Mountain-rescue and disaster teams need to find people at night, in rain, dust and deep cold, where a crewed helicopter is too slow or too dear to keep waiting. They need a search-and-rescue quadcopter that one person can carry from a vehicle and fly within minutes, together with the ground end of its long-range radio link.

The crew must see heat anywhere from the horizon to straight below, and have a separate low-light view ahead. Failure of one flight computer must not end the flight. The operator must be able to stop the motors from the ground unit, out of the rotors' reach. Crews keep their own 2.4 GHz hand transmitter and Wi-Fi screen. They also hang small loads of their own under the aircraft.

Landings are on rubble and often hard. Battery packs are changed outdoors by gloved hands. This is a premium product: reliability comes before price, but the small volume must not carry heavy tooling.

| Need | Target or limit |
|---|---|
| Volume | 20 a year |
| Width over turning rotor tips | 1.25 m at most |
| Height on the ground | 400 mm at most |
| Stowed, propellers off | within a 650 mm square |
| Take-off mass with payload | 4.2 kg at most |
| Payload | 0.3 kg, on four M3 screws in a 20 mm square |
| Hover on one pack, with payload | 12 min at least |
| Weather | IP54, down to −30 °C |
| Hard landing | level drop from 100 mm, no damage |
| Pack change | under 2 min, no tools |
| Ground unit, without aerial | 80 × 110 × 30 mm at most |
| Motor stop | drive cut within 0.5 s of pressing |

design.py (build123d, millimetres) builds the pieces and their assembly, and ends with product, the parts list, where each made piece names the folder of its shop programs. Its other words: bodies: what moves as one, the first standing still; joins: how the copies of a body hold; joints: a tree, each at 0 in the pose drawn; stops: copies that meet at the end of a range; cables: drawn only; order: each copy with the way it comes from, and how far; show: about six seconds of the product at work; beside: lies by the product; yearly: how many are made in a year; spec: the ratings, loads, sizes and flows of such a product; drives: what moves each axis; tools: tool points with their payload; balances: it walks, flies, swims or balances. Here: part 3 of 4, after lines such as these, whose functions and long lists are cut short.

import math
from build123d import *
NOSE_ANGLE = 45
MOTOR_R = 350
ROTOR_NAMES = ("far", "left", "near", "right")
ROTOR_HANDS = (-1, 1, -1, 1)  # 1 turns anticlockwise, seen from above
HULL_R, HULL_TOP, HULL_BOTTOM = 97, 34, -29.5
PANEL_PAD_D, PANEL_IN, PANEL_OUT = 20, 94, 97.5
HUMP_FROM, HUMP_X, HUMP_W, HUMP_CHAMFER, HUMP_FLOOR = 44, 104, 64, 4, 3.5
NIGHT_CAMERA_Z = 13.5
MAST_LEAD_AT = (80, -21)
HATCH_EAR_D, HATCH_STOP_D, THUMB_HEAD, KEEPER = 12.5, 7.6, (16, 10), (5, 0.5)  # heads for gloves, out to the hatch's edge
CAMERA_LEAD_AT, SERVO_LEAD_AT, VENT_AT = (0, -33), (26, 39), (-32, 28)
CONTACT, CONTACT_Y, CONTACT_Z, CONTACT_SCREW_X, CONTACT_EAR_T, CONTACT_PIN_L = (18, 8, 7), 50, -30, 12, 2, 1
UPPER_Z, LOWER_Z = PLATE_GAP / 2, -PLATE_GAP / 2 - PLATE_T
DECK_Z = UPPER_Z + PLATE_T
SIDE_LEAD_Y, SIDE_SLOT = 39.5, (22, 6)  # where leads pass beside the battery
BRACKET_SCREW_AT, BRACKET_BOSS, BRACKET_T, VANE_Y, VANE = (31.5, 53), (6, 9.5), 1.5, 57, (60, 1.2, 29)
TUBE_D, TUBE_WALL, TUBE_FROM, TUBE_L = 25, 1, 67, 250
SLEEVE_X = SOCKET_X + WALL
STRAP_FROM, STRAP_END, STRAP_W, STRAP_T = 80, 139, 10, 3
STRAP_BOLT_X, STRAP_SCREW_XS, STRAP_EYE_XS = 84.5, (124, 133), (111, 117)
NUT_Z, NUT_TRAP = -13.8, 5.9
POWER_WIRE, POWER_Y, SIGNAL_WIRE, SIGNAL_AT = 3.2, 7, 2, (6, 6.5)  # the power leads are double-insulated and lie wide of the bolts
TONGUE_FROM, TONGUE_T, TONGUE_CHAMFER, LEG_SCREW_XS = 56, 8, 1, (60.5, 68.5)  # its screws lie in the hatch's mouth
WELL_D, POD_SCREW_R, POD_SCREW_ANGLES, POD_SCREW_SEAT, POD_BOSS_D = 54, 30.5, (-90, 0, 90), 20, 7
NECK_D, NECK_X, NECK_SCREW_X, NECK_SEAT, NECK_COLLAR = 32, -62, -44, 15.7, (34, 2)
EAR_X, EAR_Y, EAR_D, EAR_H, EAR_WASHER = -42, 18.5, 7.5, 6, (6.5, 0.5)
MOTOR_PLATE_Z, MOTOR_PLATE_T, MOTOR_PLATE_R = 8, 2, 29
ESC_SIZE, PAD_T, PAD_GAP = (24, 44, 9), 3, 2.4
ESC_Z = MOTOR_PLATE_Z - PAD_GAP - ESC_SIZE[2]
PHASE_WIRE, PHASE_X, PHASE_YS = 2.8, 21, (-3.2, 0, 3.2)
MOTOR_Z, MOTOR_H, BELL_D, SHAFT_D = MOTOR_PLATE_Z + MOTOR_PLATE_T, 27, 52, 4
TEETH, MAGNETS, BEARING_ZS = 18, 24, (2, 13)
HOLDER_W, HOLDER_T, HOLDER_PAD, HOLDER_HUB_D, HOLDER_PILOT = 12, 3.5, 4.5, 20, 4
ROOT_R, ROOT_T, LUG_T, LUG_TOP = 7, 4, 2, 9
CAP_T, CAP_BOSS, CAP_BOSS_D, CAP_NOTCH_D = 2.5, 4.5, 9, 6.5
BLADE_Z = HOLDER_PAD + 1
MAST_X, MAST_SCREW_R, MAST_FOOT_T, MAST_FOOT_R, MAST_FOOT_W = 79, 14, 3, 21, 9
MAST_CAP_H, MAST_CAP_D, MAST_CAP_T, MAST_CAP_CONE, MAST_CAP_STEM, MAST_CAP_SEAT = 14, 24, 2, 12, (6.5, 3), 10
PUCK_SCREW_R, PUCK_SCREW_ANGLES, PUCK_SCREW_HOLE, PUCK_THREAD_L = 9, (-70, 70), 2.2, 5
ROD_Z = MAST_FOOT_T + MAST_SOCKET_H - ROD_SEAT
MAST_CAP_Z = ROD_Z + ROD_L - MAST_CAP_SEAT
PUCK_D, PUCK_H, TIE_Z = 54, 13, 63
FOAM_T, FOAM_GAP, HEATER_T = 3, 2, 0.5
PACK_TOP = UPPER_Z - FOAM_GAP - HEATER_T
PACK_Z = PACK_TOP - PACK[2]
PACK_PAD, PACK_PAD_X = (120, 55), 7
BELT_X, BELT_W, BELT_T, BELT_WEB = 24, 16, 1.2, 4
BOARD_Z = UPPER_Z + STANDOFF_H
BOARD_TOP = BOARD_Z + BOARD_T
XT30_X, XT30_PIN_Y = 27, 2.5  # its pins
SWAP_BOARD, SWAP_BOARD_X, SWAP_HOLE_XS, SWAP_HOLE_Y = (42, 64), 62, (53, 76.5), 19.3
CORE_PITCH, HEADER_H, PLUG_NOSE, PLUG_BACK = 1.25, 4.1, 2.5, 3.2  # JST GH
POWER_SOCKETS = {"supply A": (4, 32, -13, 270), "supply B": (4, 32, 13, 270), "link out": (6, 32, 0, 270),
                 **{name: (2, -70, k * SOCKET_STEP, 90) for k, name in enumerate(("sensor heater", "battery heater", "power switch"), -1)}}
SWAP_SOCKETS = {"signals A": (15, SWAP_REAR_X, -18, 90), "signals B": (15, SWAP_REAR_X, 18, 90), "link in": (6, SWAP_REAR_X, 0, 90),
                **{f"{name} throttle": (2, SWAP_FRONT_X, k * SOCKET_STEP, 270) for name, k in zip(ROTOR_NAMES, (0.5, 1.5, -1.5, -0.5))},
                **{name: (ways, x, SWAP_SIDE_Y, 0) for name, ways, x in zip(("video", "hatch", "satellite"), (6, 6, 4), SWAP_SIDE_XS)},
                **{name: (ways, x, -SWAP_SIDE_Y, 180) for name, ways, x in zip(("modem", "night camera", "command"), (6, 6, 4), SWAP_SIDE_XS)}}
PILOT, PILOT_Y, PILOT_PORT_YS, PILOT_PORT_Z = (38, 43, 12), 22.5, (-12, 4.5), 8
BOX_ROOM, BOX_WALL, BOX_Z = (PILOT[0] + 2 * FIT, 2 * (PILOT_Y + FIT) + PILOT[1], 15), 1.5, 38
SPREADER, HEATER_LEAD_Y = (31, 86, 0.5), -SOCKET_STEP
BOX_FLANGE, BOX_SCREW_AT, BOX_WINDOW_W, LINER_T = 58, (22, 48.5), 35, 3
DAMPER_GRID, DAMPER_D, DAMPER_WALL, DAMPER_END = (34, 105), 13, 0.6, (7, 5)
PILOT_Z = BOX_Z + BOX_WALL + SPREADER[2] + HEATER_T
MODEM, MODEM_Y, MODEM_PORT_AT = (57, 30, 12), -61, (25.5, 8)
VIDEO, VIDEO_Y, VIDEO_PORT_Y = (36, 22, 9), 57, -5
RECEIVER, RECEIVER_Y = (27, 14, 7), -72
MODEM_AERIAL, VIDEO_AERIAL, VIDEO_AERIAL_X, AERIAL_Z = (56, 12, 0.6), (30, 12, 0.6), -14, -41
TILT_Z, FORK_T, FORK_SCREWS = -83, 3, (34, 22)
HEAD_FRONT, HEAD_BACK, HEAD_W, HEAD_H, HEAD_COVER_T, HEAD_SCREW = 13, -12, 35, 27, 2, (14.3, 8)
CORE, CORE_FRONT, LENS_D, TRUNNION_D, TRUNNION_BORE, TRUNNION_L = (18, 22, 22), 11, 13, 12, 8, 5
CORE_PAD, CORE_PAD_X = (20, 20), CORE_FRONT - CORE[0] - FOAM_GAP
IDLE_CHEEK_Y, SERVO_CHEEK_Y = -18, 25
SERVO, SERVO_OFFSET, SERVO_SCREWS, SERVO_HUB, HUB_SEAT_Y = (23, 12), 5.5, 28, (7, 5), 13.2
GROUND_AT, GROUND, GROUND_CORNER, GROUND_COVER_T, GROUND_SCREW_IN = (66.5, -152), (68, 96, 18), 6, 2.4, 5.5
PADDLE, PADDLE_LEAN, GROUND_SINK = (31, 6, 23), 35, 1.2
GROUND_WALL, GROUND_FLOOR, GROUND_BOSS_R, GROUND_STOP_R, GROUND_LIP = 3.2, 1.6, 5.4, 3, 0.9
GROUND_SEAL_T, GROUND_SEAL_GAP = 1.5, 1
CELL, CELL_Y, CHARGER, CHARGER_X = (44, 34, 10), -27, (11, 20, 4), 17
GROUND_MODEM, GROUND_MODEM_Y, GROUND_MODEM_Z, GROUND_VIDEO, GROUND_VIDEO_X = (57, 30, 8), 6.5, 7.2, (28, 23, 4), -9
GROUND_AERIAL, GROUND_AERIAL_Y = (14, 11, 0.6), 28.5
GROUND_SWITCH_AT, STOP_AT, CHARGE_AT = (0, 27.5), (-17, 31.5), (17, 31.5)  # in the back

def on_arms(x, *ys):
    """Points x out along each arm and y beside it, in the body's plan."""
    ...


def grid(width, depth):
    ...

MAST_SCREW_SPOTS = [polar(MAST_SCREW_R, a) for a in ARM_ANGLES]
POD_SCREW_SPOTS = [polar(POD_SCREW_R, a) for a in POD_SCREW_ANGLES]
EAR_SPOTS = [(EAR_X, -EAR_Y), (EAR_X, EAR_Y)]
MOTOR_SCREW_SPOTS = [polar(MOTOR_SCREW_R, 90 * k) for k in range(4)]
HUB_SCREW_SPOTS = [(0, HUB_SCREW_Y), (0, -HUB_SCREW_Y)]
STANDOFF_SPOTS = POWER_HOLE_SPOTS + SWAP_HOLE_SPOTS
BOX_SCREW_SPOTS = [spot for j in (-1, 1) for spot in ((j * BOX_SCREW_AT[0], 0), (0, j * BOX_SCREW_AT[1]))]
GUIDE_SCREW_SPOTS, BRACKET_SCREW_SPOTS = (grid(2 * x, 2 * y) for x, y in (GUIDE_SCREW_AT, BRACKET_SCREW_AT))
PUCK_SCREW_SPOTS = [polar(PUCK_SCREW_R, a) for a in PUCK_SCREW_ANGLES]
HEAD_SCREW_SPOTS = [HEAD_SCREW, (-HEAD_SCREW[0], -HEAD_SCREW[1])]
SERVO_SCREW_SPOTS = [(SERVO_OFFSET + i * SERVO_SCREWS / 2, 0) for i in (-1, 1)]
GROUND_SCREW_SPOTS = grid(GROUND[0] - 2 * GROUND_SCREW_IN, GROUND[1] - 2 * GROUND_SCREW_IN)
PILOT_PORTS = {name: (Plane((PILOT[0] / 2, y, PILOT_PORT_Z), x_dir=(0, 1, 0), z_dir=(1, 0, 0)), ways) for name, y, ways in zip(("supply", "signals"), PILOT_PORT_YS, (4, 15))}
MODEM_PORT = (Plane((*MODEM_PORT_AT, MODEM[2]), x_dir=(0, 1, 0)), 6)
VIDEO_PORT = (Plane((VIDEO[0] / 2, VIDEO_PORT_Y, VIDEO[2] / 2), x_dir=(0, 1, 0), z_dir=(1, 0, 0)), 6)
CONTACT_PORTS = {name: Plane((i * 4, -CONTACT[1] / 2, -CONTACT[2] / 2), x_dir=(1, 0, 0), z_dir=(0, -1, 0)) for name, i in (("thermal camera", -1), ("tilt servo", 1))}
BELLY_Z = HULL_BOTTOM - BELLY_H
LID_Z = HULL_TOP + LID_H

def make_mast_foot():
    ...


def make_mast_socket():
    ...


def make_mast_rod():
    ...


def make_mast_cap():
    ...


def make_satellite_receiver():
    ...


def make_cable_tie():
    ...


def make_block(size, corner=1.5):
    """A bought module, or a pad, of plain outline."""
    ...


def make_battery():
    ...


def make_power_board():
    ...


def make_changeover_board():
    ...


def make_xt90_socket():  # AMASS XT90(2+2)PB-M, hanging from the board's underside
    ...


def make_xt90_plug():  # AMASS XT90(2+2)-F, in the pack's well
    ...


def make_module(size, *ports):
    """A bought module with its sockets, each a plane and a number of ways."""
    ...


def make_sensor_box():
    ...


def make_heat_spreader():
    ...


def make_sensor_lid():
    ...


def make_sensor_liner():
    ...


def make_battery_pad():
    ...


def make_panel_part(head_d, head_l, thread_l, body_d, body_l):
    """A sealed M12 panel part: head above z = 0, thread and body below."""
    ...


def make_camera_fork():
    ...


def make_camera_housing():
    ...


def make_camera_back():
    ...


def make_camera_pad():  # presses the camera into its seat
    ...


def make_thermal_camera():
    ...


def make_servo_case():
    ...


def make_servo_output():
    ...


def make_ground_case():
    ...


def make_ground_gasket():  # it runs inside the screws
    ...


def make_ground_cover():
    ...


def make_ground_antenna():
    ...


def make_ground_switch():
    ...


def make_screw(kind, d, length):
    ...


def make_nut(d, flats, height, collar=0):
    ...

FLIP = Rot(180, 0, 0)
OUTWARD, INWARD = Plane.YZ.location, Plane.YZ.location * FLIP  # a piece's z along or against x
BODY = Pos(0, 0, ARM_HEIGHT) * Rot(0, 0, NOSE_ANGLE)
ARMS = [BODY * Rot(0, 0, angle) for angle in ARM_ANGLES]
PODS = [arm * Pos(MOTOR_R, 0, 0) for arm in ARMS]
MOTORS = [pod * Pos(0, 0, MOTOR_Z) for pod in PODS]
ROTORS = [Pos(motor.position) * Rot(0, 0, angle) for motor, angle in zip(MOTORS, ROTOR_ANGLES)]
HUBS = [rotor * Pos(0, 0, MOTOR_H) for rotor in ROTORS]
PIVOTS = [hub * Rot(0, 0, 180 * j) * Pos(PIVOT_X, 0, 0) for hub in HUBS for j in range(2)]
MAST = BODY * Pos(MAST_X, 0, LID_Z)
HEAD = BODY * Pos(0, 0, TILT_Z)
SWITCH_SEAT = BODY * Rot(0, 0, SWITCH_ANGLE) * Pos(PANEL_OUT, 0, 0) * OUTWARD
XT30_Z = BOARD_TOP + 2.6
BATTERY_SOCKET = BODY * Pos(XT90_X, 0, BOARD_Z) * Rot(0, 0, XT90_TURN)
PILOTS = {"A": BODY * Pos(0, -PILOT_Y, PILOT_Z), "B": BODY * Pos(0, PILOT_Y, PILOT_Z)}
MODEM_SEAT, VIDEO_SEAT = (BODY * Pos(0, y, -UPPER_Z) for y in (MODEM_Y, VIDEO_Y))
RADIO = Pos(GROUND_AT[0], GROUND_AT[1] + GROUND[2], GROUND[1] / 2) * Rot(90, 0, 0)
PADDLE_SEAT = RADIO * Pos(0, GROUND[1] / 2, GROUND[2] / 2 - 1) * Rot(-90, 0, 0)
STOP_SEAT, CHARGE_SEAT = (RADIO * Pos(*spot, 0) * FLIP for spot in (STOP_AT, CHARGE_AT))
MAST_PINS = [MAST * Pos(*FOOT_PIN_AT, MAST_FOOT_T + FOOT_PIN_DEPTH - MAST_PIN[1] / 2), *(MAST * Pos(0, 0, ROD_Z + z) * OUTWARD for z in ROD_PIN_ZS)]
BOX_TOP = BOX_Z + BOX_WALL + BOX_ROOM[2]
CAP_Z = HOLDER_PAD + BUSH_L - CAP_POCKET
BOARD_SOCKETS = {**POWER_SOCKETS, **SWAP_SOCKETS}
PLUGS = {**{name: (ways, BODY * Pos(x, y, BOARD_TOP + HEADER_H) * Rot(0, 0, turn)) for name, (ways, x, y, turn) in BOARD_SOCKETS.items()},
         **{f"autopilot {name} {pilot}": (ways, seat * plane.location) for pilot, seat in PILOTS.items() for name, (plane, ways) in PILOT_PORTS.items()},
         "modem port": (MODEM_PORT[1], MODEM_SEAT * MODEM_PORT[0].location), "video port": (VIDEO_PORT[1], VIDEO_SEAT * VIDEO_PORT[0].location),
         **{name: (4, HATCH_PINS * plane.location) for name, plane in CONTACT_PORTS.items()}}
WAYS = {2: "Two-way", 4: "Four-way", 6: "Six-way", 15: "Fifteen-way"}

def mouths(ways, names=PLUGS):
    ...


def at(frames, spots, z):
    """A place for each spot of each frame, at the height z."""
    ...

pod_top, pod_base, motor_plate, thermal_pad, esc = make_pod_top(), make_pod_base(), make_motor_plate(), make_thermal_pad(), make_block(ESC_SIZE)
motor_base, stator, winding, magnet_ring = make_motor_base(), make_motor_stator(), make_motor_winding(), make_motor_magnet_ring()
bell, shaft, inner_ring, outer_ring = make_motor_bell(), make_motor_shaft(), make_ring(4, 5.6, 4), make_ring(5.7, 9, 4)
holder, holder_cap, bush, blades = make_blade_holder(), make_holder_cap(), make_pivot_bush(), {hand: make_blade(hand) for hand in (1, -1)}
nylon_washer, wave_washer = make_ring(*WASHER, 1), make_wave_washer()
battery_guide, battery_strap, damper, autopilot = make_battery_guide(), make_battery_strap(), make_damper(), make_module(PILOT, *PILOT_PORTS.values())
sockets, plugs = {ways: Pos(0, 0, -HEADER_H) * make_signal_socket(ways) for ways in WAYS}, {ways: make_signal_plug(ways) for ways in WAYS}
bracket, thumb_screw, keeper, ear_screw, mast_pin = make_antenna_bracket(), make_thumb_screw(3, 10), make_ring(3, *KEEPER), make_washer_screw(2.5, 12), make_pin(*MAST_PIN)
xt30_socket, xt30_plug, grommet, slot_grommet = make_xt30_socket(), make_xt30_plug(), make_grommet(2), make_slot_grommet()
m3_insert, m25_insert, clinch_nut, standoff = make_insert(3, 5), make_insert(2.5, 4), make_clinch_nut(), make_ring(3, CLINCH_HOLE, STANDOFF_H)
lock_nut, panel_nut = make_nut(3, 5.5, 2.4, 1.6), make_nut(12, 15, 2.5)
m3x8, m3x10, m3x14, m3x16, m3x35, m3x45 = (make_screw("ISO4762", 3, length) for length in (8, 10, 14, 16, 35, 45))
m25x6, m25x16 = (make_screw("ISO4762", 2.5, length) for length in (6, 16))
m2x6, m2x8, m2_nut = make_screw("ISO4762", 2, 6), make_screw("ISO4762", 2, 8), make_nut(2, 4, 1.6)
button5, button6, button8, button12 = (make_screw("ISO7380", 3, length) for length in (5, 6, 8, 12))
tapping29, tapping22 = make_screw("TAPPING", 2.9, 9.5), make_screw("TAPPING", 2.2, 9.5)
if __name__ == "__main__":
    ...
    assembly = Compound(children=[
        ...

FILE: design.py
        *[arm * Pos(x, 0, LOWER_Z - TONGUE_T) * FLIP * button12 for arm in ARMS for x in LEG_SCREW_XS],  # Leg screw

        *[pod * pod_top for pod in PODS],  # Pod top
        *[pod * pod_base for pod in PODS],  # Pod base
        *[place * m25_insert for place in at(PODS, POD_SCREW_SPOTS, MOTOR_PLATE_Z)],  # Pod insert
        *[place * m25x16 for place in at(PODS, POD_SCREW_SPOTS, POD_SCREW_SEAT)],  # Pod screw
        *[place * FLIP * m25_insert for place in at(PODS, EAR_SPOTS, -EAR_H)],  # Ear insert
        *[place * ear_screw for place in at(PODS, EAR_SPOTS, EAR_H)],  # Ear screw
        *[pod * Pos(NECK_SCREW_X, 0, NECK_SEAT) * m3x35 for pod in PODS],  # Neck screw
        *[pod * Pos(NECK_SCREW_X, 0, NUT_Z) * FLIP * lock_nut for pod in PODS],  # Neck nut
        *[pod * Pos(0, 0, MOTOR_PLATE_Z) * motor_plate for pod in PODS],  # Motor plate
        *[pod * Pos(0, 0, MOTOR_PLATE_Z - PAD_T) * thermal_pad for pod in PODS],  # Thermal pad
        *[pod * Pos(0, 0, ESC_Z) * esc for pod in PODS],  # Speed controller
        *[place * FLIP * button6 for place in at(PODS, MOTOR_SCREW_SPOTS, MOTOR_PLATE_Z)],  # Motor screw
        *[motor * motor_base for motor in MOTORS],  # Motor base
        *[motor * stator for motor in MOTORS],  # Motor stator
        *[motor * winding for motor in MOTORS],  # Motor winding
        *[motor * Pos(0, 0, z) * outer_ring for motor in MOTORS for z in BEARING_ZS],  # Motor bearing outer ring
        *[rotor * Pos(0, 0, z) * inner_ring for rotor in ROTORS for z in BEARING_ZS],  # Motor bearing inner ring
        *[rotor * shaft for rotor in ROTORS],  # Motor shaft
        *[rotor * bell for rotor in ROTORS],  # Motor bell
        *[rotor * magnet_ring for rotor in ROTORS],  # Motor magnet ring

        *[hub * holder for hub in HUBS[0::2]],  # Red blade holder
        *[hub * holder for hub in HUBS[1::2]],  # Black blade holder
        *[hub * Pos(0, 0, CAP_Z) * holder_cap for hub in HUBS[0::2]],  # Red holder cap
        *[hub * Pos(0, 0, CAP_Z) * holder_cap for hub in HUBS[1::2]],  # Black holder cap
        *[place * m3x8 for place in at(HUBS, HUB_SCREW_SPOTS, HOLDER_T)],  # Hub screw
        *[pivot * Pos(0, 0, HOLDER_PAD) * bush for pivot in PIVOTS],  # Pivot bush
        *[pivot * Pos(0, 0, HOLDER_PAD) * nylon_washer for pivot in PIVOTS],  # Blade washer
        *[pivot * Pos(0, 0, BLADE_Z + ROOT_T) * wave_washer for pivot in PIVOTS],  # Wave washer
        *[pivot * Pos(0, 0, CAP_Z + CAP_BOSS) * m3x14 for pivot in PIVOTS],  # Pivot screw
        *[pivot * Pos(0, 0, BLADE_Z) * blades[-1] for pivot in PIVOTS[0:2] + PIVOTS[4:6]],  # Clockwise blade
        *[pivot * Pos(0, 0, BLADE_Z) * blades[1] for pivot in PIVOTS[2:4] + PIVOTS[6:8]],  # Anticlockwise blade

        MAST * make_mast_foot(),  # Mast foot-1
        *[place * m3_insert for place in at(MAST, MAST_SCREW_SPOTS, 0)],  # Mast insert
        *[place * m3x8 for place in at(MAST, MAST_SCREW_SPOTS, MAST_FOOT_T)],  # Mast screw
        MAST * FLIP * make_screw("ISO10642", 3, 8),  # Mast socket screw-1
        MAST * Pos(0, 0, MAST_FOOT_T) * make_mast_socket(),  # Mast socket-1
        MAST * Pos(0, 0, ROD_Z) * make_mast_rod(),  # Mast rod-1
        MAST * Pos(0, 0, MAST_CAP_Z) * make_mast_cap(),  # Mast cap-1
        MAST * Pos(0, 0, MAST_CAP_Z + MAST_CAP_H) * make_satellite_receiver(),  # Satellite receiver-1
        *[place * FLIP * m2x6 for place in at(MAST, PUCK_SCREW_SPOTS, MAST_CAP_Z + MAST_CAP_H - MAST_CAP_T)],  # Receiver screw
        *[place * mast_pin for place in MAST_PINS],  # Mast pin
        MAST * Pos(0, 0, TIE_Z) * Rot(0, 0, -NOSE_ANGLE) * make_cable_tie(),  # Cable tie-1

        BODY * Pos(0, 0, PACK_Z) * make_battery(),  # Battery-1
        BATTERY_SOCKET * make_xt90_plug(),  # Battery plug-1
        BODY * Pos(PACK_PAD_X, 0, UPPER_Z - FOAM_GAP) * make_battery_pad(),  # Battery pad-1
        BODY * Pos(PACK_PAD_X, 0, PACK_TOP) * make_block((PACK_PAD[0] - 1, PACK_PAD[1] - 1, HEATER_T)),  # Battery heater-1
        *[BODY * Rot(0, 0, turn) * battery_guide for turn in (0, 180)],  # Battery guide
        *[place * FLIP * tapping22 for place in at(BODY, GUIDE_SCREW_SPOTS, LOWER_Z)],  # Guide screw
        *[BODY * Pos(x, 0, PACK_Z) * battery_strap for x in (BELT_X, -BELT_X)],  # Battery strap
        *[place * standoff for place in at(BODY, STANDOFF_SPOTS, UPPER_Z)],  # Standoff
        *[place * button6 for place in at(BODY, STANDOFF_SPOTS, BOARD_TOP)],  # Board screw
        BODY * Pos(0, 0, BOARD_Z) * make_power_board(),  # Power board-1
        *[arm * Pos(XT30_X, 0, XT30_Z) * xt30_socket for arm in ARMS],  # Arm power socket
        *[arm * Pos(XT30_X, 0, XT30_Z) * xt30_plug for arm in ARMS],  # Arm power plug
        BATTERY_SOCKET * make_xt90_socket(),  # Battery socket-1
        BODY * Pos(SWAP_BOARD_X, 0, BOARD_Z) * make_changeover_board(),  # Changeover board-1
        *[mouth * sockets[2] for mouth in mouths(2, BOARD_SOCKETS)],  # Two-way socket
        *[mouth * plugs[2] for mouth in mouths(2)],  # Two-way plug
        *[mouth * sockets[4] for mouth in mouths(4, BOARD_SOCKETS)],  # Four-way socket
        *[mouth * plugs[4] for mouth in mouths(4)],  # Four-way plug
        *[mouth * sockets[6] for mouth in mouths(6, BOARD_SOCKETS)],  # Six-way socket
        *[mouth * plugs[6] for mouth in mouths(6)],  # Six-way plug
        *[mouth * sockets[15] for mouth in mouths(15, BOARD_SOCKETS)],  # Fifteen-way socket
        *[mouth * plugs[15] for mouth in mouths(15)],  # Fifteen-way plug
        *[place * damper for place in at(BODY, grid(*DAMPER_GRID), DECK_Z)],  # Damper
        *[place * FLIP * button5 for place in at(BODY, grid(*DAMPER_GRID), UPPER_Z)],  # Damper foot screw
        *[place * button5 for place in at(BODY, grid(*DAMPER_GRID), BOX_Z + 2)],  # Damper head screw
        BODY * Pos(0, 0, BOX_Z) * make_sensor_box(),  # Sensor box-1
        BODY * Pos(0, 0, BOX_Z + BOX_WALL) * make_heat_spreader(),  # Heat spreader-1
        BODY * Pos(0, 0, PILOT_Z - HEATER_T) * make_block((*SPREADER[:2], HEATER_T)),  # Sensor heater-1
        *[seat * autopilot for seat in PILOTS.values()],  # Autopilot
        BODY * Pos(0, 0, BOX_TOP - LINER_T) * make_sensor_liner(),  # Sensor liner-1
        BODY * Pos(0, 0, BOX_TOP) * make_sensor_lid(),  # Sensor lid-1
        *[place * tapping22 for place in at(BODY, BOX_SCREW_SPOTS, BOX_TOP + BOX_WALL)],  # Sensor lid screw
        MODEM_SEAT * make_module(MODEM, MODEM_PORT),  # Radio modem-1
        VIDEO_SEAT * make_module(VIDEO, VIDEO_PORT),  # Video transmitter-1
        BODY * Pos(0, RECEIVER_Y, DECK_Z) * make_block(RECEIVER),  # Command receiver-1
        BODY * Pos(0, -VANE_Y, AERIAL_Z) * Rot(-90, 0, 0) * make_block(MODEM_AERIAL),  # Modem antenna-1
        BODY * Pos(VIDEO_AERIAL_X, VANE_Y, AERIAL_Z) * Rot(90, 0, 0) * make_block(VIDEO_AERIAL),  # Video antenna-1

        HEAD * make_camera_fork(),  # Camera fork-1
        *[place * FLIP * m3_insert for place in at(BODY, grid(*FORK_SCREWS), BELLY_Z)],  # Fork insert
        *[place * FLIP * button8 for place in at(BODY, grid(*FORK_SCREWS), BELLY_Z - FORK_T)],  # Fork screw
        HEAD * make_servo_case(),  # Tilt servo-1
        HEAD * make_servo_output(),  # Tilt servo output-1
        *[HEAD * Pos(x, SERVO_CHEEK_Y + FORK_T + 2, z) * Rot(-90, 0, 0) * m2x8 for x, z in SERVO_SCREW_SPOTS],  # Servo screw
        *[HEAD * Pos(x, SERVO_CHEEK_Y, z) * Rot(90, 0, 0) * Rot(0, 0, 30) * m2_nut for x, z in SERVO_SCREW_SPOTS],  # Servo nut
        HEAD * Pos(0, HUB_SEAT_Y, 0) * Rot(90, 0, 0) * m2x6,  # Servo hub screw-1
        HEAD * make_camera_housing(),  # Camera housing-1
        HEAD * make_thermal_camera(),  # Thermal camera-1
        HEAD * Pos(HEAD_BACK, 0, 0) * make_camera_back(),  # Camera back-1
        HEAD * Pos(CORE_PAD_X, 0, 0) * OUTWARD * make_camera_pad(),  # Camera pad-1
        *[HEAD * Pos(HEAD_BACK - HEAD_COVER_T, *spot) * INWARD * tapping22 for spot in HEAD_SCREW_SPOTS],  # Camera screw

        RADIO * make_ground_case(),  # Ground case-1
        RADIO * Pos(0, 0, GROUND[2] - GROUND_COVER_T) * make_ground_cover(),  # Ground cover-1
        *[place * m25_insert for place in at(RADIO, GROUND_SCREW_SPOTS, GROUND[2] - GROUND_COVER_T)],  # Ground insert
        *[place * m25x6 for place in at(RADIO, GROUND_SCREW_SPOTS, GROUND[2] - GROUND_SINK)],  # Ground screw
        RADIO * Pos(0, 0, GROUND[2] - GROUND_COVER_T - GROUND_SEAL_GAP) * make_ground_gasket(),  # Ground gasket-1
        RADIO * Pos(0, GROUND_MODEM_Y, GROUND_MODEM_Z) * make_block(GROUND_MODEM),  # Ground modem-1
        RADIO * Pos(GROUND_VIDEO_X, GROUND_MODEM_Y, GROUND_FLOOR) * make_block(GROUND_VIDEO),  # Video receiver-1
        RADIO * Pos(GROUND_WALL - GROUND[0] / 2, GROUND_AERIAL_Y, GROUND[2] / 2 - 1) * OUTWARD * make_block(GROUND_AERIAL),  # Ground video antenna-1
        RADIO * Pos(0, CELL_Y, GROUND_FLOOR) * make_block(CELL),  # Ground cell-1
        RADIO * Pos(CHARGER_X, GROUND_MODEM_Y, GROUND_FLOOR) * make_block(CHARGER),  # Ground charger-1
        STOP_SEAT * make_panel_part(16, 6, 6, 10, 5),  # Stop button-1
        CHARGE_SEAT * make_panel_part(17, 6, 6, 10, 5),  # Charge socket-1
        RADIO * Pos(*GROUND_SWITCH_AT, GROUND_FLOOR) * FLIP * make_ground_switch(),  # Ground switch-1
        RADIO * Pos(*GROUND_SWITCH_AT, 0) * FLIP * make_nut(7, 10, 2),  # Switch nut-1
        PADDLE_SEAT * make_ground_antenna(),  # Ground antenna-1
        PADDLE_SEAT * Pos(0, 0, -GROUND_WALL) * FLIP * make_nut(6, 8, 2),  # Antenna nut-1
    ])


# ---------------------------------------------------------------- product

def spot(frame, point=(0, 0, 0)):
    return [round(v, 3) for v in (frame * Pos(*point)).position]


def way(frame, direction):
    return [round(v, 5) for v in (frame * Pos(*Vector(direction).normalized())).position - frame.position]


def named(piece, count, k=0):
    """The k-th set of count copies of a piece."""
    return [f"{piece}-{k * count + i + 1}" for i in range(count)]


def one(piece, k=0):
    return f"{piece}-{k + 1}"


def lead(d, colour, frame, corners, bend=None, first="frame"):
    """A lead along straight runs between corners, each rounded to three diameters or more."""
    bend, points = bend or 3.2 * d, [Vector(c) for c in corners]
    marks = [(points[0], points[1] - points[0])]
    for a, b, c in zip(points, points[1:], points[2:]):
        into, out = (b - a).normalized(), (c - b).normalized()
        half = math.radians(into.get_angle(out)) / 2
        reach = bend * math.tan(half)
        marks += [(b - into * reach, into), (b + (out - into) * bend * math.tan(half / 2) / math.cos(half) / 2, into + out), (b + out * reach, out)]
    marks.append((points[-1], points[-1] - points[-2]))
    marks = [m for m, following in zip(marks, marks[1:]) if (m[0] - following[0]).length > 0.5] + marks[-1:]
    return {"d": d, "finish": f"{colour} rubber", "through": [["frame" if k else first, spot(frame, p), way(frame, t)] for k, (p, t) in enumerate(marks)]}


def pair(d, frame, corners, beside=(1, 0, 0)):
    """A red and a black core, side by side at the pitch of their latching plug."""
    return [lead(d, colour, frame, [Vector(c) + Vector(beside) * j * CORE_PITCH / 2 for c in corners]) for j, colour in ((1, "red"), (-1, "black"))]


def back_of(plug, out=0):
    """Where the lead leaves a plug, or a point further out along its axis, in the body's frame."""
    return tuple((BODY.inverse() * PLUGS[plug][1] * Pos(0, 0, PLUG_BACK + out)).position)


def rise(plug, z):
    """The first two corners of a lead that rises from an upright plug to the height z."""
    return [back_of(plug), (*back_of(plug)[:2], z)]


# Rails
#   22.2 V, 42 A at full thrust and 70 A at peak: Battery (80 A fuse), XT90 (90 A; pulling the pack isolates it), shunts on the Power board.
#   Each long push of the Power switch turns the pack's protection board on, with a soft start, or off; it reaches it by the XT90's two
#   signal pins. The pack is charged outside the aircraft. From the shunts:
#     the motor switch (four MOSFETs, on unless the stop is latched), then for each arm a 25 A fuse, an XT30 (30 A) and 16 AWG leads,
#     10.5 A (17 A peak), to a 30 A Speed controller, and three phase leads to its motor, 14 A (20 A peak); the throttle's end point
#     is set to 4400 rpm, 17 N a rotor;
#     a 2 A fuse to the Battery heater (15 W) and the Sensor heater (3 W), each with its own plug, thermostat and thermal fuse.
#   5 V A and 5 V B, 2 A each: a fused regulator for each Autopilot (0.2 A). On the Changeover board either rail feeds, through diodes and
#     a current-limiting switch each, Satellite receiver, Radio modem, Command receiver and Tilt servo (0.85 A together).
#   12 V, 1 A, fused, through the Changeover board: Video transmitter, Night camera and, by the hatch's contacts, Thermal camera.
#   3.7 V: Charge socket (5 V USB), Ground charger, Ground cell, Ground switch, Ground modem and Video receiver.
# Signals
#   Each Autopilot has its own current amplifier and voltage divider on the Power board, so that a dead one can't pull the other's readings down.
#   Both Autopilots hear the Satellite receiver (a CAN bus, which also links the two), the Radio modem and the Command receiver.
#   Each sends four throttle pulses, the camera's tilt, the choice of camera and its telemetry to the Changeover board. This passes A's
#   until A's heartbeat stops, then B's until the power is switched off. The operator's 2.4 GHz hand transmitter is not part of the set.
#   The Stop button is on the ground radio, away from the rotors. The modems mirror it to a pin; a quarter of a second of it sets a latch
#   that blocks the throttles, opens the motor switch and tells both Autopilots, until the power is switched off. A broken lead stops nothing.
#   10 kilohm across the button's contacts, fed from the Ground modem's 3.3 V, and 10 kilohm from the modem's input to ground set the level
#     that the modems mirror: half at rest, full when pressed, none when the lead is broken. The Changeover board reports none to both
#     Autopilots, which warn the operator and don't arm.
#   The controllers read the rotors by back-EMF; there are no encoders or brakes.
ESC_IN, DROP_X, SIGNAL_DROP_X = MOTOR_R - ESC_SIZE[0] / 2, 57, 60
LOW_Z, MID_Z, HIGH_Z = (BOARD_TOP + HEADER_H + PLUG_BACK + z for z in (6.5, 9.5, 12.5))  # the levels at which leads cross the deck
BAY_Z, UNDER_Z, SUMP_Z = -UPPER_Z + 5, LOWER_Z - 5.5, BELLY_Z + 9.5
PUCK_Z, NIGHT_Z = LID_Z + MAST_CAP_Z + MAST_CAP_H + 5.5, HULL_TOP + NIGHT_CAMERA_Z
cables = []

for k, (name, arm) in enumerate(zip(ROTOR_NAMES, ARMS)):
    for j, colour in ((-1, "red"), (1, "black")):
        cables.append(lead(POWER_WIRE, colour, arm, [(XT30_X + 20.2, j * XT30_PIN_Y, XT30_Z), (DROP_X, j * XT30_PIN_Y, XT30_Z), (DROP_X, j * POWER_Y, 0), (ESC_IN, j * POWER_Y, 0)], 3 * POWER_WIRE))
    drop, tip, entry = (on_arms(x, SIGNAL_AT[0])[k] for x in (SIGNAL_DROP_X, TUBE_FROM + TUBE_L + 3, ESC_IN))
    j = math.copysign(1, drop[1])
    across_deck = [(72, j * 18), (72, j * 37), (32, j * 66), (-34, j * 66)] if drop[0] < 0 else [(60.5, j * 14), (60.5, j * 37)]
    cables.append(lead(SIGNAL_WIRE, "white", BODY, [*rise(f"{name} throttle", LOW_Z), *[(*p, LOW_Z) for p in (*across_deck, drop)], (*drop, SIGNAL_AT[1]), (*tip, SIGNAL_AT[1]), (*entry, ESC_Z + 6)]))
    for y, colour in zip(PHASE_YS, ("red", "yellow", "black")):
        cables.append(lead(PHASE_WIRE, colour, PODS[k], [(ESC_SIZE[0] / 2, y, ESC_Z + 2), (PHASE_X, y, ESC_Z + 2), (PHASE_X, y, MOTOR_Z + 4.2)]))
for pilot in PILOTS:  # loose silicone cores, which leave the box free on its dampers
    for name, d, straight, z in (("supply", 2, 9.8, LOW_Z), ("signals", 3, 12, PILOT_Z + PILOT_PORT_Z)):
        port = f"autopilot {name} {pilot}"
        cables.append(lead(d, "black", BODY, [back_of(port), back_of(port, straight), *rise(f"{name} {pilot}", z)[::-1]], 3 * d))
cables += [
    # from the Power board to the Changeover board
    lead(2, "red", BODY, [*rise("link out", LOW_Z), *rise("link in", LOW_Z)[::-1]]),
    # Satellite receiver: a loop, down the mast, in through the lid, and a bight that lets the lid lift 90 for the fingers
    lead(3, "black", BODY, [(MAST_X - 28.5, 0, PUCK_Z), (MAST_X - 38.5, 0, PUCK_Z), (MAST_X - 38.5, 0, PUCK_Z - 19), (MAST_X - 2.6, 2.6, LID_Z + TIE_Z + 9), (MAST_X - 2.6, 2.6, LID_Z + TIE_Z - 14),
                            (MAST_X + 5, 11, LID_Z + 36), (MAST_X + 14, -2, LID_Z + 26), (*MAST_LEAD_AT, LID_Z + 13), (*MAST_LEAD_AT, LID_Z - 12.5),
                            (38, -17, LID_Z - 7), (38, 17, LID_Z - 7), *rise("satellite", HIGH_Z + 3)[::-1]]),
    # Night camera, with a like bight
    lead(2, "yellow", BODY, [(HUMP_X - 23, 0, NIGHT_Z), (50, 0, NIGHT_Z), (50, -44, NIGHT_Z), (62, -42, HIGH_Z), *rise("night camera", HIGH_Z)[::-1]]),
    # Power switch
    *pair(1.2, BODY, [(0, PANEL_OUT - 18 + CORE_PITCH / 2, 0), (0, 71, 0), (0, 71, 27), (-32, 68, 27), (-66, 28, LOW_Z - 2), *rise("power switch", LOW_Z - 2)[::-1]], (1, -1, 0)),
    # Command receiver
    lead(2, "black", BODY, [(RECEIVER[0] / 2, RECEIVER_Y, DECK_Z + 3.5), (24, RECEIVER_Y, DECK_Z + 3.5), (24, RECEIVER_Y, MID_Z), (62, -48, MID_Z), *rise("command", MID_Z)[::-1]]),
    # Radio modem and its antenna
    lead(2, "black", BODY, [*rise("modem port", MID_Z), *rise("modem", MID_Z)[::-1]]),
    lead(1.2, "grey", BODY, [(0, MODEM_Y + MODEM[1] / 2, BAY_Z), (0, -SIDE_LEAD_Y, BAY_Z), (0, -SIDE_LEAD_Y, AERIAL_Z), (0, MODEM_AERIAL[2] - VANE_Y, AERIAL_Z)]),
    # Video transmitter and its antenna
    lead(2, "yellow", BODY, [back_of("video port"), back_of("video port", 7.5), (*back_of("video port", 7.5)[:2], MID_Z), *rise("video", MID_Z)[::-1]]),
    lead(1.2, "grey", BODY, [(-7, VIDEO_Y - VIDEO[1] / 2, BAY_Z), (-7, SIDE_LEAD_Y, BAY_Z), (-7, SIDE_LEAD_Y, UNDER_Z), (-22, 45, UNDER_Z), (-22, 45, AERIAL_Z), (-22, VANE_Y - VIDEO_AERIAL[2], AERIAL_Z)]),
    # Hatch socket; Thermal camera and Tilt servo end at the Hatch plug, so that no lead ties the hatch to the frame
    lead(2, "black", BODY, [(0, CONTACT_Y - CONTACT[1] / 2, UNDER_Z - 2), (0, SIDE_LEAD_Y, UNDER_Z - 2), (0, SIDE_LEAD_Y, 3), (26, 43, 3), (26, 43, HIGH_Z), *rise("hatch", HIGH_Z)[::-1]]),
    lead(2, "black", BODY, [(0, -CORE[1] / 2, TILT_Z), (*CAMERA_LEAD_AT, TILT_Z), (*CAMERA_LEAD_AT, SUMP_Z), (*back_of("thermal camera", 7)[:2], SUMP_Z), back_of("thermal camera", 7), back_of("thermal camera")], first="camera"),
    lead(2, "black", BODY, [(SERVO_OFFSET + SERVO[0] / 2, SERVO_LEAD_AT[1], TILT_Z), (*SERVO_LEAD_AT, TILT_Z), (*SERVO_LEAD_AT, SUMP_Z), (*back_of("tilt servo", 7)[:2], SUMP_Z), back_of("tilt servo", 7), back_of("tilt servo")]),
    # heaters
    *pair(1.2, BODY, [(-SPREADER[0] / 2, HEATER_LEAD_Y, PILOT_Z - 0.65), *rise("sensor heater", PILOT_Z - 0.65)[::-1]], (0, 1, 0)),
    *pair(1.2, BODY, [(-49.5, PACK_PAD[1] / 2 - 0.5, PACK_TOP + 0.65), (-49.5, 33.5, PACK_TOP + 0.65), (-49.5, 33.5, LOW_Z - 2), *rise("battery heater", LOW_Z - 2)[::-1]], (1, -0.3, 0)),
]
# ground radio: socket to charger to cell; cell to switch; switch to modem and receiver, and their returns; the stop button; the antennas
SHELF_Z, BACK_Z, GROUND_MID_Z = GROUND_MODEM_Z + 4, GROUND_FLOOR + 2, GROUND[2] / 2 - 1
CELL_END, SWITCH_END = CELL_Y + CELL[1] / 2, GROUND_SWITCH_AT[1] - 5
MODEM_ENDS, VIDEO_ENDS, CHARGER_ENDS = ([GROUND_MODEM_Y + j * size[1] / 2 for j in (-1, 1)] for size in (GROUND_MODEM, GROUND_VIDEO, CHARGER))
cables += [
    *pair(1.2, RADIO, [(CHARGE_AT[0], CHARGE_AT[1] - 5, 7), (CHARGER_X, CHARGER_ENDS[1], BACK_Z)]),
    *pair(1.2, RADIO, [(CHARGER_X, CHARGER_ENDS[0], BACK_Z), (CHARGER_X, CELL_END, BACK_Z)]),
    lead(1.2, "red", RADIO, [(8, CELL_END, BACK_Z), (8, 17, BACK_Z), (3, SWITCH_END, BACK_Z)]),
    lead(1.2, "red", RADIO, [(-3, GROUND_SWITCH_AT[1], GROUND_FLOOR + 6), (-3, GROUND_SWITCH_AT[1], SHELF_Z + 1), (-3, MODEM_ENDS[1], SHELF_Z + 1)]),
    lead(1.2, "red", RADIO, [(-3, SWITCH_END, BACK_Z), (-3, VIDEO_ENDS[1], BACK_Z)]),
    lead(1.2, "black", RADIO, [(-CELL[0] / 2, CELL_END - 8, SHELF_Z - 2), (-26, CELL_END - 8, SHELF_Z - 2), (-26, MODEM_ENDS[0], SHELF_Z - 2)]),
    lead(1.2, "black", RADIO, [(GROUND_VIDEO_X, CELL_END, BACK_Z), (GROUND_VIDEO_X, VIDEO_ENDS[0], BACK_Z)]),
    *pair(1.2, RADIO, [(STOP_AT[0], STOP_AT[1] - 5, SHELF_Z - 2), (STOP_AT[0], MODEM_ENDS[1], SHELF_Z - 2)]),
    lead(1.2, "grey", RADIO, [(0, GROUND[1] / 2 - 7, GROUND_MID_Z), (0, 38, GROUND_MID_Z), (0, 33, SHELF_Z), (0, MODEM_ENDS[1], SHELF_Z)]),
    lead(1.2, "grey", RADIO, [(-21, VIDEO_ENDS[1], BACK_Z), (-21, 22.5, BACK_Z + 1.5), (GROUND_WALL + GROUND_AERIAL[2] - GROUND[0] / 2, 24, GROUND_MID_Z - 2)]),
]


def made(folder, material, finish):
    return {"folder": folder, "material": material, "finish": finish}


def bought(name, finish, grams, material="ABS", **more):
    return {"bought": name, "finish": finish, "material": material, "grams": grams, **more}


def thread(male, d, pitch, start, end):
    return {"male": male, "d": d, "pitch": pitch, "from": list(start), "to": list(end)}


def panel_thread(length):
    return [thread(True, 12, 1, (0, 0, 0), (0, 0, -length))]


ALU, HARD_ALU = "aluminium 6061-T6", "aluminium 7075-T6"
SHELL, BLACK_ALU, RED_ALU = "#262626 plastic", "#1c1c1e anodised aluminium", "#a3172b anodised aluminium"
MOTOR = "brushless outrunner motor 4508, 340 KV, 22.2 V, 20 A, 450 W, sealed bearings"
SERVO_NAME = "waterproof metal-gear micro servo, 5 V, 0.22 N m"
MODEM_NAME = "long-range radio modem board 868 MHz, 0.5 W, with a mirrored analogue pin"
BATTERY = "hard-case lithium-polymer battery pack 6S 22.2 V 6000 mAh 15C, with handle, built-in plug XT90(2+2) 90 A, 80 A fuse, thermistor and a protection board with an on-off input"
pieces = {
    "Hull": made("hull", "PA12", SHELL),
    "Lid": made("lid", "PA12", SHELL),
    "Belly": made("belly", "PA12", SHELL),
    "Hatch": made("hatch", "PA12", SHELL),
    "Cover gasket": made("cover_gasket", "foam", "black foam"),
    "Hatch gasket": made("hatch_gasket", "foam", "black foam"),
    "Upper plate": made("upper_plate", ALU, BLACK_ALU),
    "Lower plate": made("lower_plate", ALU, BLACK_ALU),
    "Tube clamp": made("tube_clamp", ALU, "aluminium"),
    "Antenna bracket": made("antenna_bracket", "PA12", SHELL),
    "Root gasket": made("root_gasket", "foam", "black foam"),
    "Arm socket": made("arm_socket", "PA12", "#1c5fa8 plastic"),
    "Root sleeve": made("root_sleeve", "PA12", SHELL),
    "Root strap": {**made("root_strap", HARD_ALU, BLACK_ALU), "threads": [thread(False, 3, 0.5, (STRAP_BOLT_X - STRAP_FROM, 0, STRAP_T), (STRAP_BOLT_X - STRAP_FROM, 0, 0))]},
    "Arm tube": made("arm_tube", ALU, "#3a3a3c anodised aluminium"),
    "Tube plug": made("tube_plug", "silicone", "black rubber"),
    "Leg": made("leg", "PA6-GF30", "#1e1e1e plastic"),
    "Pod top": made("pod_top", "PA12", SHELL),
    "Pod base": made("pod_base", "PA12", SHELL),
    "Motor plate": made("motor_plate", ALU, BLACK_ALU),
    "Thermal pad": made("thermal_pad", "silicone", "grey rubber"),  # a soft heat-conducting grade
    "Red blade holder": made("blade_holder", ALU, RED_ALU),
    "Black blade holder": made("blade_holder", ALU, BLACK_ALU),
    "Red holder cap": made("holder_cap", ALU, RED_ALU),
    "Black holder cap": made("holder_cap", ALU, BLACK_ALU),
    "Pivot bush": made("pivot_bush", "stainless steel 303", "stainless steel"),
    "Mast foot": made("mast_foot", ALU, BLACK_ALU),
    "Mast socket": made("mast_socket", ALU, BLACK_ALU),
    "Mast rod": made("mast_rod", HARD_ALU, BLACK_ALU),
    "Mast cap": made("mast_cap", ALU, BLACK_ALU),
    "Battery pad": made("battery_pad", "foam", "dark grey foam"),
    "Battery guide": made("battery_guide", "PA12", SHELL),
    "Power board": made("power_board", "FR4", "green"),
    "Changeover board": made("changeover_board", "FR4", "green"),
    "Sensor box": made("sensor_box", "PA12", SHELL),
    "Heat spreader": made("heat_spreader", "aluminium 5052-H32", "aluminium"),
    "Sensor lid": made("sensor_lid", "PA12", SHELL),
    "Sensor liner": made("sensor_liner", "foam", "dark grey foam"),
    "Camera fork": made("camera_fork", "PA12", SHELL),
    "Camera housing": made("camera_housing", "PA12", SHELL),
    "Camera back": made("camera_back", "PA12", SHELL),
    "Camera pad": made("camera_pad", "foam", "dark grey foam"),
    "Ground case": made("ground_case", "PA12", SHELL),
    "Ground cover": made("ground_cover", "PA12", SHELL),
    "Ground gasket": made("ground_gasket", "foam", "black foam"),

    "Motor base": bought(MOTOR, "black paint", 10, ALU, threads=[thread(False, 3, 0.5, (*p, 0), (*p, 4)) for p in MOTOR_SCREW_SPOTS]),
    "Motor stator": bought(MOTOR, "dark grey paint", 38, "electrical steel M270-35A"),
    "Motor winding": bought(MOTOR, "copper", 22, "copper"),
    "Motor bearing outer ring": bought(MOTOR, "steel", 0.7, "bearing steel 100Cr6"),
    "Motor bearing inner ring": bought(MOTOR, "steel", 0.3, "bearing steel 100Cr6"),
    "Motor shaft": bought(MOTOR, "steel", 3, "stainless steel 420"),
    "Motor bell": bought(MOTOR, "aluminium", 11, ALU, threads=[thread(False, 3, 0.5, (*p, MOTOR_H), (*p, MOTOR_H - 6)) for p in HUB_SCREW_SPOTS]),
    "Motor magnet ring": bought(MOTOR, "black paint", 29, "mild steel S235"),
    "Clockwise blade": bought("folding propeller blade 17 x 6.5 inch, clockwise, carbon-filled nylon", "#55565a plastic", 12, "PA6-GF30"),
    "Anticlockwise blade": bought("folding propeller blade 17 x 6.5 inch, anticlockwise, carbon-filled nylon", "#55565a plastic", 12, "PA6-GF30"),
    "Wave washer": bought("light wave spring washer 5.3 x 9.8 x 0.2 of 17-7 PH, free height 1.1, 30 N a mm", "stainless steel", 0.1, "stainless spring steel 301", flexible=True),
    "Speed controller": bought("brushless speed controller 30 A, 6S, potted IP67, with sockets for the motor's leads", "#20242c plastic", 20),
    "Battery": bought(BATTERY, "#2c4f8c plastic", 830),
    "Battery plug": bought(BATTERY, "yellow plastic", 6, "PA6"),
    "Battery heater": bought("film heater 24 V 15 W with thermostat and thermal fuse", "#c8862a plastic", 6, "silicone"),
    "Sensor heater": bought("film heater 24 V 3 W with thermostat and thermal fuse", "#c8862a plastic", 3, "silicone"),
    "Battery strap": bought("hook-and-loop strap 16 x 200", "red fabric", 3, "fabric", flexible=True),
    "Autopilot": bought("autopilot: cased controller board with gyroscopes, accelerometers and barometer, 5 V 1 W", "#d8691e plastic", 16),
    "Satellite receiver": bought("satellite receiver and compass, CAN bus, 5 V, IP67", "#3a3a3c plastic", 30,
                                 threads=[thread(False, 2, 0.4, (*p, 0), (*p, PUCK_THREAD_L)) for p in PUCK_SCREW_SPOTS]),
    "Radio modem": bought(MODEM_NAME, "#8c9096 plastic", 15),
    "Ground modem": bought(MODEM_NAME + ", for one lithium cell, with Bluetooth bridge", "#8c9096 plastic", 18),
    "Video transmitter": bought("two-input video transmitter board 5.8 GHz with a select input, 12 V 2 W", "#8c9096 plastic", 12),
    "Video receiver": bought("video receiver board 5.8 GHz with Wi-Fi bridge, 3.7 V 1 W", "#8c9096 plastic", 6),
    "Ground video antenna": bought("small self-adhesive flexible antenna 5.8 GHz", "black plastic", 0.5, "PET"),
    "Command receiver": bought("command receiver 2.4 GHz, 5 V", "black plastic", 4),
    "Modem antenna": bought("self-adhesive flexible antenna 868 MHz", "black plastic", 1, "PET"),
    "Video antenna": bought("self-adhesive flexible antenna 5.8 GHz", "black plastic", 1, "PET"),
    "Night camera": bought("low-light bullet camera M12, 12 V 1 W, IP67, with seal", "black plastic", 10, threads=panel_thread(9)),
    "Thermal camera": bought("sealed thermal camera 336 x 256 with 9 mm lens, 12 V 1 W, IP67", "#4a4a4e plastic", 23),
    "Tilt servo": bought(SERVO_NAME, "black plastic", 13),
    "Tilt servo output": bought(SERVO_NAME, "brass", 1.5, "brass C360", threads=[thread(False, 2, 0.4, (0, HEAD_W / 2 - 3, 0), (0, HEAD_W / 2 + 3, 0))]),
    "Stop button": bought("latching push switch M12, 12 V 0.1 A, gold contacts, IP67, with seal", "red plastic", 5, threads=panel_thread(6)),
    "Power switch": bought("flush push switch M12, 36 V 2 A, IP67, with seal", "black plastic", 5, threads=panel_thread(10)),
    "Charge socket": bought("micro-USB panel socket M12, 5 V 1 A, IP67, with seal and cap", "black plastic", 5, threads=panel_thread(6)),
    "Membrane vent": bought("membrane vent plug M12, IP67, with seal", "black plastic", 2, threads=panel_thread(6)),
    "Hatch screw": bought("thumb screw M3x10 with 16 mm knurled nylon head, steel thread and hexagon socket", "black plastic", 3.3, "PA6", threads=[thread(True, 3, 0.5, (0, 0, 0), (0, 0, -10))]),
    "Screw keeper": bought("self-retaining nylon washer M3", "black plastic", 0.01, "PA6", threads=[thread(False, 3, 0.5, (0, 0, 0), (0, 0, KEEPER[1]))]),
    "Ear screw": bought("socket cap screw M2.5x12 with captive washer", "blackened stainless steel", 0.7, "stainless steel 304", threads=[thread(True, 2.5, 0.45, (0, 0, 0), (0, 0, EAR_WASHER[1] - 12))]),
    "Mast pin": bought("spring pin ISO 8752 1.5 x 8", "stainless steel", 0.1, "stainless spring steel 301"),
    "Hatch plug": bought("spring-pin connector, 6 pins of 2 A with 2 mm stroke, with two four-way sockets", "black plastic", 2, "PA6"),
    "Hatch socket": bought("pad connector for spring pins, 6 pads of 2 A, with flying lead", "black plastic", 2, "PA6"),
    **{f"{name} socket": bought(f"board socket JST GH, {ways} ways, 1 A", "white plastic", round(0.1 + 0.04 * ways, 2), "PA6") for ways, name in WAYS.items()},
    **{f"{name} plug": bought(f"latching cable plug JST GH, {ways} ways, 1 A", "white plastic", round(0.05 + 0.03 * ways, 2), "PA6") for ways, name in WAYS.items()},
    "Panel nut": bought("panel nut M12x1, 15 across flats", "black plastic", 0.3, "PA6", threads=[thread(False, 12, 1, (0, 0, 0), (0, 0, 2.5))]),
    "Lid grommet": bought("slit sealing grommet for a 3 mm lead in a 9 mm hole", "black rubber", 0.4, "silicone"),
    "Belly grommet": bought("slit sealing grommet for a 2 mm lead in a 9 mm hole", "black rubber", 0.4, "silicone"),
    "Slot grommet": bought("grommet strip for 2 mm sheet, 50 long", "black rubber", 0.2, "silicone"),
    # 62 g on four dampers of 0.4 N a mm swing at 26 Hz, half the rotors' 49 Hz in hover
    "Damper": bought("hollow silicone damping ball 13 x 19, 0.4 N a mm, M3 female ends", "#3f7fd0 rubber", 1.5, "silicone",
                     threads=[thread(False, 3, 0.5, (0, 0, z), (0, 0, z + way * (DAMPER_END[1] - 0.7))) for z, way in ((0, 1), (BOX_Z - DECK_Z, -1))]),
    "Cable tie": bought("cable tie 2.5 x 100", "black plastic", 0.2, "PA6", flexible=True),
    "Arm power socket": bought("board socket XT30PW-F, 30 A", "yellow plastic", 1.5, "PA6"),
    "Arm power plug": bought("cable plug XT30U-M, 30 A", "yellow plastic", 1, "PA6"),
    "Battery socket": bought("board socket XT90(2+2)PB-M, 90 A", "yellow plastic", 7, "PA6"),
    "Ground cell": bought("lithium-polymer cell 3.7 V 1500 mAh, with protection board and thermistor", "aluminium", 30),
    "Ground charger": bought("charger board for one lithium cell, 5 V 0.5 A", "#2a6b3a plastic", 1.5),
    "Ground switch": bought("latching push switch with M7 bush, 12 V 1 A, IP67, with seal", "black plastic", 2, threads=[thread(True, 7, 0.75, (0, 0, 0), (0, 0, 5))]),
    "Switch nut": bought("panel nut M7x0.75, 10 across flats", "nickel", 0.5, "brass C360", threads=[thread(False, 7, 0.75, (0, 0, 0), (0, 0, 2))]),
    "Ground antenna": bought("blade antenna 868 MHz with M6 bulkhead stud and seal", "#4a4544 plastic", 8, threads=[thread(True, 6, 0.75, (0, 0, 0), (0, 0, -7))]),
    "Antenna nut": bought("bulkhead nut M6x0.75, 8 across flats", "brass", 0.5, "brass C360", threads=[thread(False, 6, 0.75, (0, 0, 0), (0, 0, 2))]),
}
# All screws are A2 stainless, the dark ones blackened. Those without a lock nut are set with threadlocker where they go into metal
for size, finish, names in (
    ("ISO4762 M3x10", "blackened stainless steel", ("Lid screw", "Belly screw")),
    ("ISO4762 M3x8", "stainless steel", ("Hub screw",)),
    ("ISO4762 M3x8", "blackened stainless steel", ("Mast screw",)),
    ("ISO4762 M3x14", "stainless steel", ("Pivot screw",)),
    ("ISO4762 M3x16", "stainless steel", ("Root screw",)),
    ("ISO4762 M3x35", "blackened stainless steel", ("Cross bolt", "Strap screw", "Neck screw")),
    ("ISO4762 M3x45", "blackened stainless steel", ("Clamp bolt",)),
    ("ISO4762 M2.5x16", "blackened stainless steel", ("Pod screw",)),
    ("ISO4762 M2.5x6", "blackened stainless steel", ("Ground screw", "Upper clamp screw", "Lower clamp screw")),
    ("ISO7380 M3x5", "stainless steel", ("Strap bolt", "Damper foot screw", "Damper head screw")),
    ("ISO7380 M3x6", "stainless steel", ("Motor screw", "Board screw")),
    ("ISO7380 M3x8", "stainless steel", ("Fork screw",)),
    ("ISO7380 M3x12", "stainless steel", ("Leg screw",)),
    ("ISO10642 M3x8", "stainless steel", ("Mast socket screw",)),
    ("TAPPING 2.9x9.5", "blackened stainless steel", ("Upper plate screw", "Lower plate screw")),
    ("TAPPING 2.2x9.5", "stainless steel", ("Sensor lid screw", "Camera screw", "Guide screw", "Bracket screw", "Hatch plug screw", "Hatch socket screw")),
    ("ISO4762 M2x6", "stainless steel", ("Servo hub screw", "Receiver screw")),
    ("ISO4762 M2x8", "stainless steel", ("Servo screw",)),
    ("ISO4032 M2", "stainless steel", ("Servo nut",)),
    ("ISO10511 M3", "blackened stainless steel", ("Clamp nut", "Cross nut", "Strap nut", "Neck nut")),
    ("INSERT M3x5", "brass", ("Lid insert", "Belly insert", "Root insert", "Mast insert", "Fork insert", "Hatch insert", "Payload insert")),
    ("INSERT M2.5x4", "brass", ("Pod insert", "Ear insert", "Ground insert")),
    ("CLINCH M3", "stainless steel", ("Leg nut",)),
    ("STANDOFF M3x6", "stainless steel", ("Standoff",)),
    ("NYLON M5", "black plastic", ("Blade washer",)),
):
    pieces.update({name: {"bought": size, "finish": finish} for name in names})

UP, DOWN, AHEAD, ASTERN, PORT, STARBOARD = (0, 0, 1), (0, 0, -1), (1, 0, 0), (-1, 0, 0), (0, 1, 0), (0, -1, 0)


def put(copies, direction=None, travel=30, frame=BODY):
    step = {"put": copies if isinstance(copies, list) else [copies]}
    return {**step, "from": way(frame, direction), "travel": travel} if direction else step


def put_by(copies, moves, frame=BODY):
    """A piece that comes by several straight moves, given from its place outward."""
    return {"put": copies, "path": [[round(v * Vector(move).length, 3) for v in way(frame, move)] for move in moves]}


def connector(name, half):
    """The copy that is the plug or the socket of that name."""
    ways = PLUGS[name][0]
    return one(f"{WAYS[ways]} {half}", [other for other in PLUGS if PLUGS[other][0] == ways].index(name))


def plug_in(*names):
    """Plugs that go in the same way, along their own axis."""
    return put([connector(name, "plug") for name in names], UP, 6, PLUGS[names[0]][1])


bodies = {"frame": [], "camera": ["Camera housing-1", "Camera back-1", "Camera pad-1", "Thermal camera-1", "Tilt servo output-1", "Servo hub screw-1", *named("Camera screw", 2)]}
joints, stops, drives, joins, arm_steps, fit_arms, fit_legs, fit_props = [], [], [], [], [], [], [], []
for k, (name, arm) in enumerate(zip(ROTOR_NAMES, ARMS)):
    rotor, colour = f"{name} rotor", ("Red", "Black")[k % 2]
    holder_copy, cap_copy = one(f"{colour} blade holder", k // 2), one(f"{colour} holder cap", k // 2)
    blade_copies = named(("Clockwise blade", "Anticlockwise blade")[k % 2], 2, k // 2)
    fixed = [one("Motor base", k), one("Motor stator", k), one("Motor winding", k), *named("Motor bearing outer ring", 2, k)]
    turning = [one("Motor magnet ring", k), one("Motor bell", k), one("Motor shaft", k), *named("Motor bearing inner ring", 2, k)]
    bodies[rotor] = [*turning, holder_copy, cap_copy, *(c for piece in ("Hub screw", "Pivot bush", "Blade washer", "Wave washer", "Pivot screw") for c in named(piece, 2, k))]
    joints.append({"name": rotor, "type": "hinge", "on": "frame", "moves": rotor, "at": spot(MOTORS[k]), "axis": [0, 0, ROTOR_HANDS[k]]})
    drives.append({"joint": rotor, "by": [fixed[1], turning[0]], "rated": 0.4, "peak": 0.56, "speed": 4400 * 6})
    for j, blade in enumerate(blade_copies):
        fold = f"{name} blade {j + 1}"
        bodies[fold] = [blade]
        joints.append({"name": fold, "type": "hinge", "on": rotor, "moves": fold, "at": spot(PIVOTS[2 * k + j], (0, 0, BLADE_Z)), "axis": [0, 0, 1],
                       "range": [-90, 90], "holds_by": [one("Wave washer", 2 * k + j), blade]})
        stops += [{"joint": fold, "at": end, "between": [blade, holder_copy]} for end in (-90, 90)]
    tube, sleeve, base = one("Arm tube", k), one("Root sleeve", k), one("Pod base", k)
    joins += [[c, base, "press"] for c in named("Pod insert", 3, k) + named("Ear insert", 2, k)]
    joins += [[c, tube, "press"] for c in named("Tube plug", 3, k)]
    joins += [[one("Arm power socket", k), "Power board-1", "solder"], [one("Arm power plug", k), one("Arm power socket", k), "press"]]
    arm_steps += [
        {"group": f"{name} motor", "steps": [put(fixed + turning), put(one("Motor plate", k), DOWN), put(named("Motor screw", 4, k), DOWN), put(one("Thermal pad", k), DOWN)]},
        {"group": f"{name} tube", "steps": [
            put(sleeve), put(tube, AHEAD, 120, arm), put(one("Cross bolt", k), UP, 45), put(one("Cross nut", k), DOWN),
            put(one("Root strap", k), UP), put(named("Strap screw", 2, k), UP, 45), put(named("Strap nut", 2, k), DOWN),
            *[put(c, end, 20, arm) for c, end in zip(named("Tube plug", 3, k), (ASTERN, ASTERN, AHEAD))]]},
        {"group": f"{name} arm", "steps": [
            put(base), put(named("Pod insert", 3, k), UP), put(named("Ear insert", 2, k), DOWN), put(one("Speed controller", k), UP),
            put(f"@{name} tube", UP, 40), put(f"@{name} motor", UP, 40), put(one("Pod top", k), UP, 50),
            put(named("Pod screw", 3, k) + named("Ear screw", 2, k) + [one("Neck screw", k)], UP, 45), put(one("Neck nut", k), DOWN)]}]
    fit_arms += [put(named("Root insert", 2, k), AHEAD, 30, arm), put(one("Root gasket", k), AHEAD, 30, arm), put(one("Arm socket", k), AHEAD, 30, arm),
                 put(f"@{name} arm", AHEAD, 70, arm), put(named("Root screw", 2, k), AHEAD, 45, arm)]
    fit_legs += [put_by([one("Leg", k)], [(SLEEVE_X - TONGUE_FROM + 1, 0, 0), (0, 0, -40)], arm), put(named("Leg screw", 2, k), DOWN, 40)]
    fit_props += [  # a propeller is built and balanced aside, and goes on and off by its two hub screws
        {"group": f"{name} propeller", "steps": [put(holder_copy), put(named("Pivot bush", 2, k), UP), put(named("Blade washer", 2, k), UP), put(blade_copies, UP),
                                                 put(named("Wave washer", 2, k), UP), put(cap_copy, UP), put(named("Pivot screw", 2, k), UP)]},
        put(f"@{name} propeller", UP), put(named("Hub screw", 2, k), UP)]
joints.append({"name": "camera tilt", "type": "hinge", "on": "frame", "moves": "camera", "at": spot(HEAD), "axis": way(BODY, PORT), "range": [0, 90]})
drives.append({"joint": "camera tilt", "by": ["Tilt servo-1", "Tilt servo output-1"], "rated": 0.05, "peak": 0.22, "speed": 60})
joins += [[c, host, "press"] for host, copies in (
    ("Hull-1", named("Lid insert", 11) + named("Belly insert", 12) + named("Root insert", 8)), ("Lid-1", named("Mast insert", 4)), ("Belly-1", named("Hatch insert", 4)),
    ("Hatch-1", named("Fork insert", 4) + named("Payload insert", 4)), ("Lower plate-1", named("Leg nut", 8)), ("Upper plate-1", named("Standoff", 10)),
    ("Ground case-1", named("Ground insert", 4)), ("Battery socket-1", ["Battery plug-1"]), ("Mast socket-1", ["Mast pin-1", "Mast pin-2"]), ("Mast cap-1", ["Mast pin-3"])) for c in copies]
PILOT_PLUGS = [f"autopilot {name} {pilot}" for pilot in PILOTS for name in PILOT_PORTS]
joins += [[connector(name, "plug"), connector(name, "socket"), "press"] for name in BOARD_SOCKETS]
joins += [[connector(name, "plug"), host, "press"] for host, names in (
    ("Autopilot-1", PILOT_PLUGS[:2]), ("Autopilot-2", PILOT_PLUGS[2:]), ("Radio modem-1", ["modem port"]), ("Video transmitter-1", ["video port"]), ("Hatch plug-1", CONTACT_PORTS)) for name in names]
joins += [[connector(name, "socket"), board, "solder"] for board, names in (("Power board-1", POWER_SOCKETS), ("Changeover board-1", SWAP_SOCKETS)) for name in names]
# The mast rod is set in epoxy; the rest sit on double-sided tape and peel off
joins += [[c, host, "glue"] for host, copies in (
    ("Mast rod-1", ["Mast socket-1", "Mast cap-1"]), ("Lower plate-1", ["Radio modem-1", "Video transmitter-1"]), ("Upper plate-1", ["Command receiver-1", "Battery pad-1"]),
    ("Antenna bracket-1", ["Video antenna-1"]), ("Antenna bracket-2", ["Modem antenna-1"]), ("Belly-1", ["Hatch gasket-1"]), ("Battery pad-1", ["Battery heater-1"]),
    ("Sensor box-1", ["Heat spreader-1"]), ("Heat spreader-1", ["Sensor heater-1"]), ("Sensor heater-1", named("Autopilot", 2)), ("Sensor lid-1", ["Sensor liner-1"]),
    ("Camera back-1", ["Camera pad-1"]),
    ("Ground case-1", ["Ground modem-1", "Ground cell-1", "Ground charger-1", "Video receiver-1", "Ground video antenna-1"])) for c in copies]
joins += [["Battery socket-1", "Power board-1", "solder"], ["Cable tie-1", "Mast rod-1", "tie"]]
joins += [[c, "Lower plate-1", "tie"] for c in named("Battery strap", 2)]  # closed by hook and loop

order = [
    put("Hull-1"), put(named("Lid insert", 11), UP), put(named("Belly insert", 12), DOWN), put("Power switch-1", UP, 30, SWITCH_SEAT), put("Panel nut-1", DOWN, 20, SWITCH_SEAT),
    {"group": "port bracket", "steps": [put("Antenna bracket-1"), put("Video antenna-1", STARBOARD), put("Hatch socket-1", DOWN), put(named("Hatch socket screw", 2), DOWN)]},
    {"group": "starboard bracket", "steps": [put("Antenna bracket-2"), put("Modem antenna-1", PORT)]},
    {"group": "lower deck", "steps": [
        put("Lower plate-1"), put(named("Leg nut", 8) + named("Slot grommet", 2), UP), put([one("Tube clamp", 2 * k) for k in range(4)] + named("Battery guide", 2), UP),
        put(named("Lower clamp screw", 8) + named("Guide screw", 4), DOWN), put("@port bracket", DOWN), put("@starboard bracket", DOWN), put(named("Bracket screw", 4), UP),
        put(["Radio modem-1", "Video transmitter-1"], UP), plug_in("modem port"), plug_in("video port")]},
    put("@lower deck", DOWN, 60), put(named("Lower plate screw", 4), DOWN),
    *arm_steps, *fit_arms,
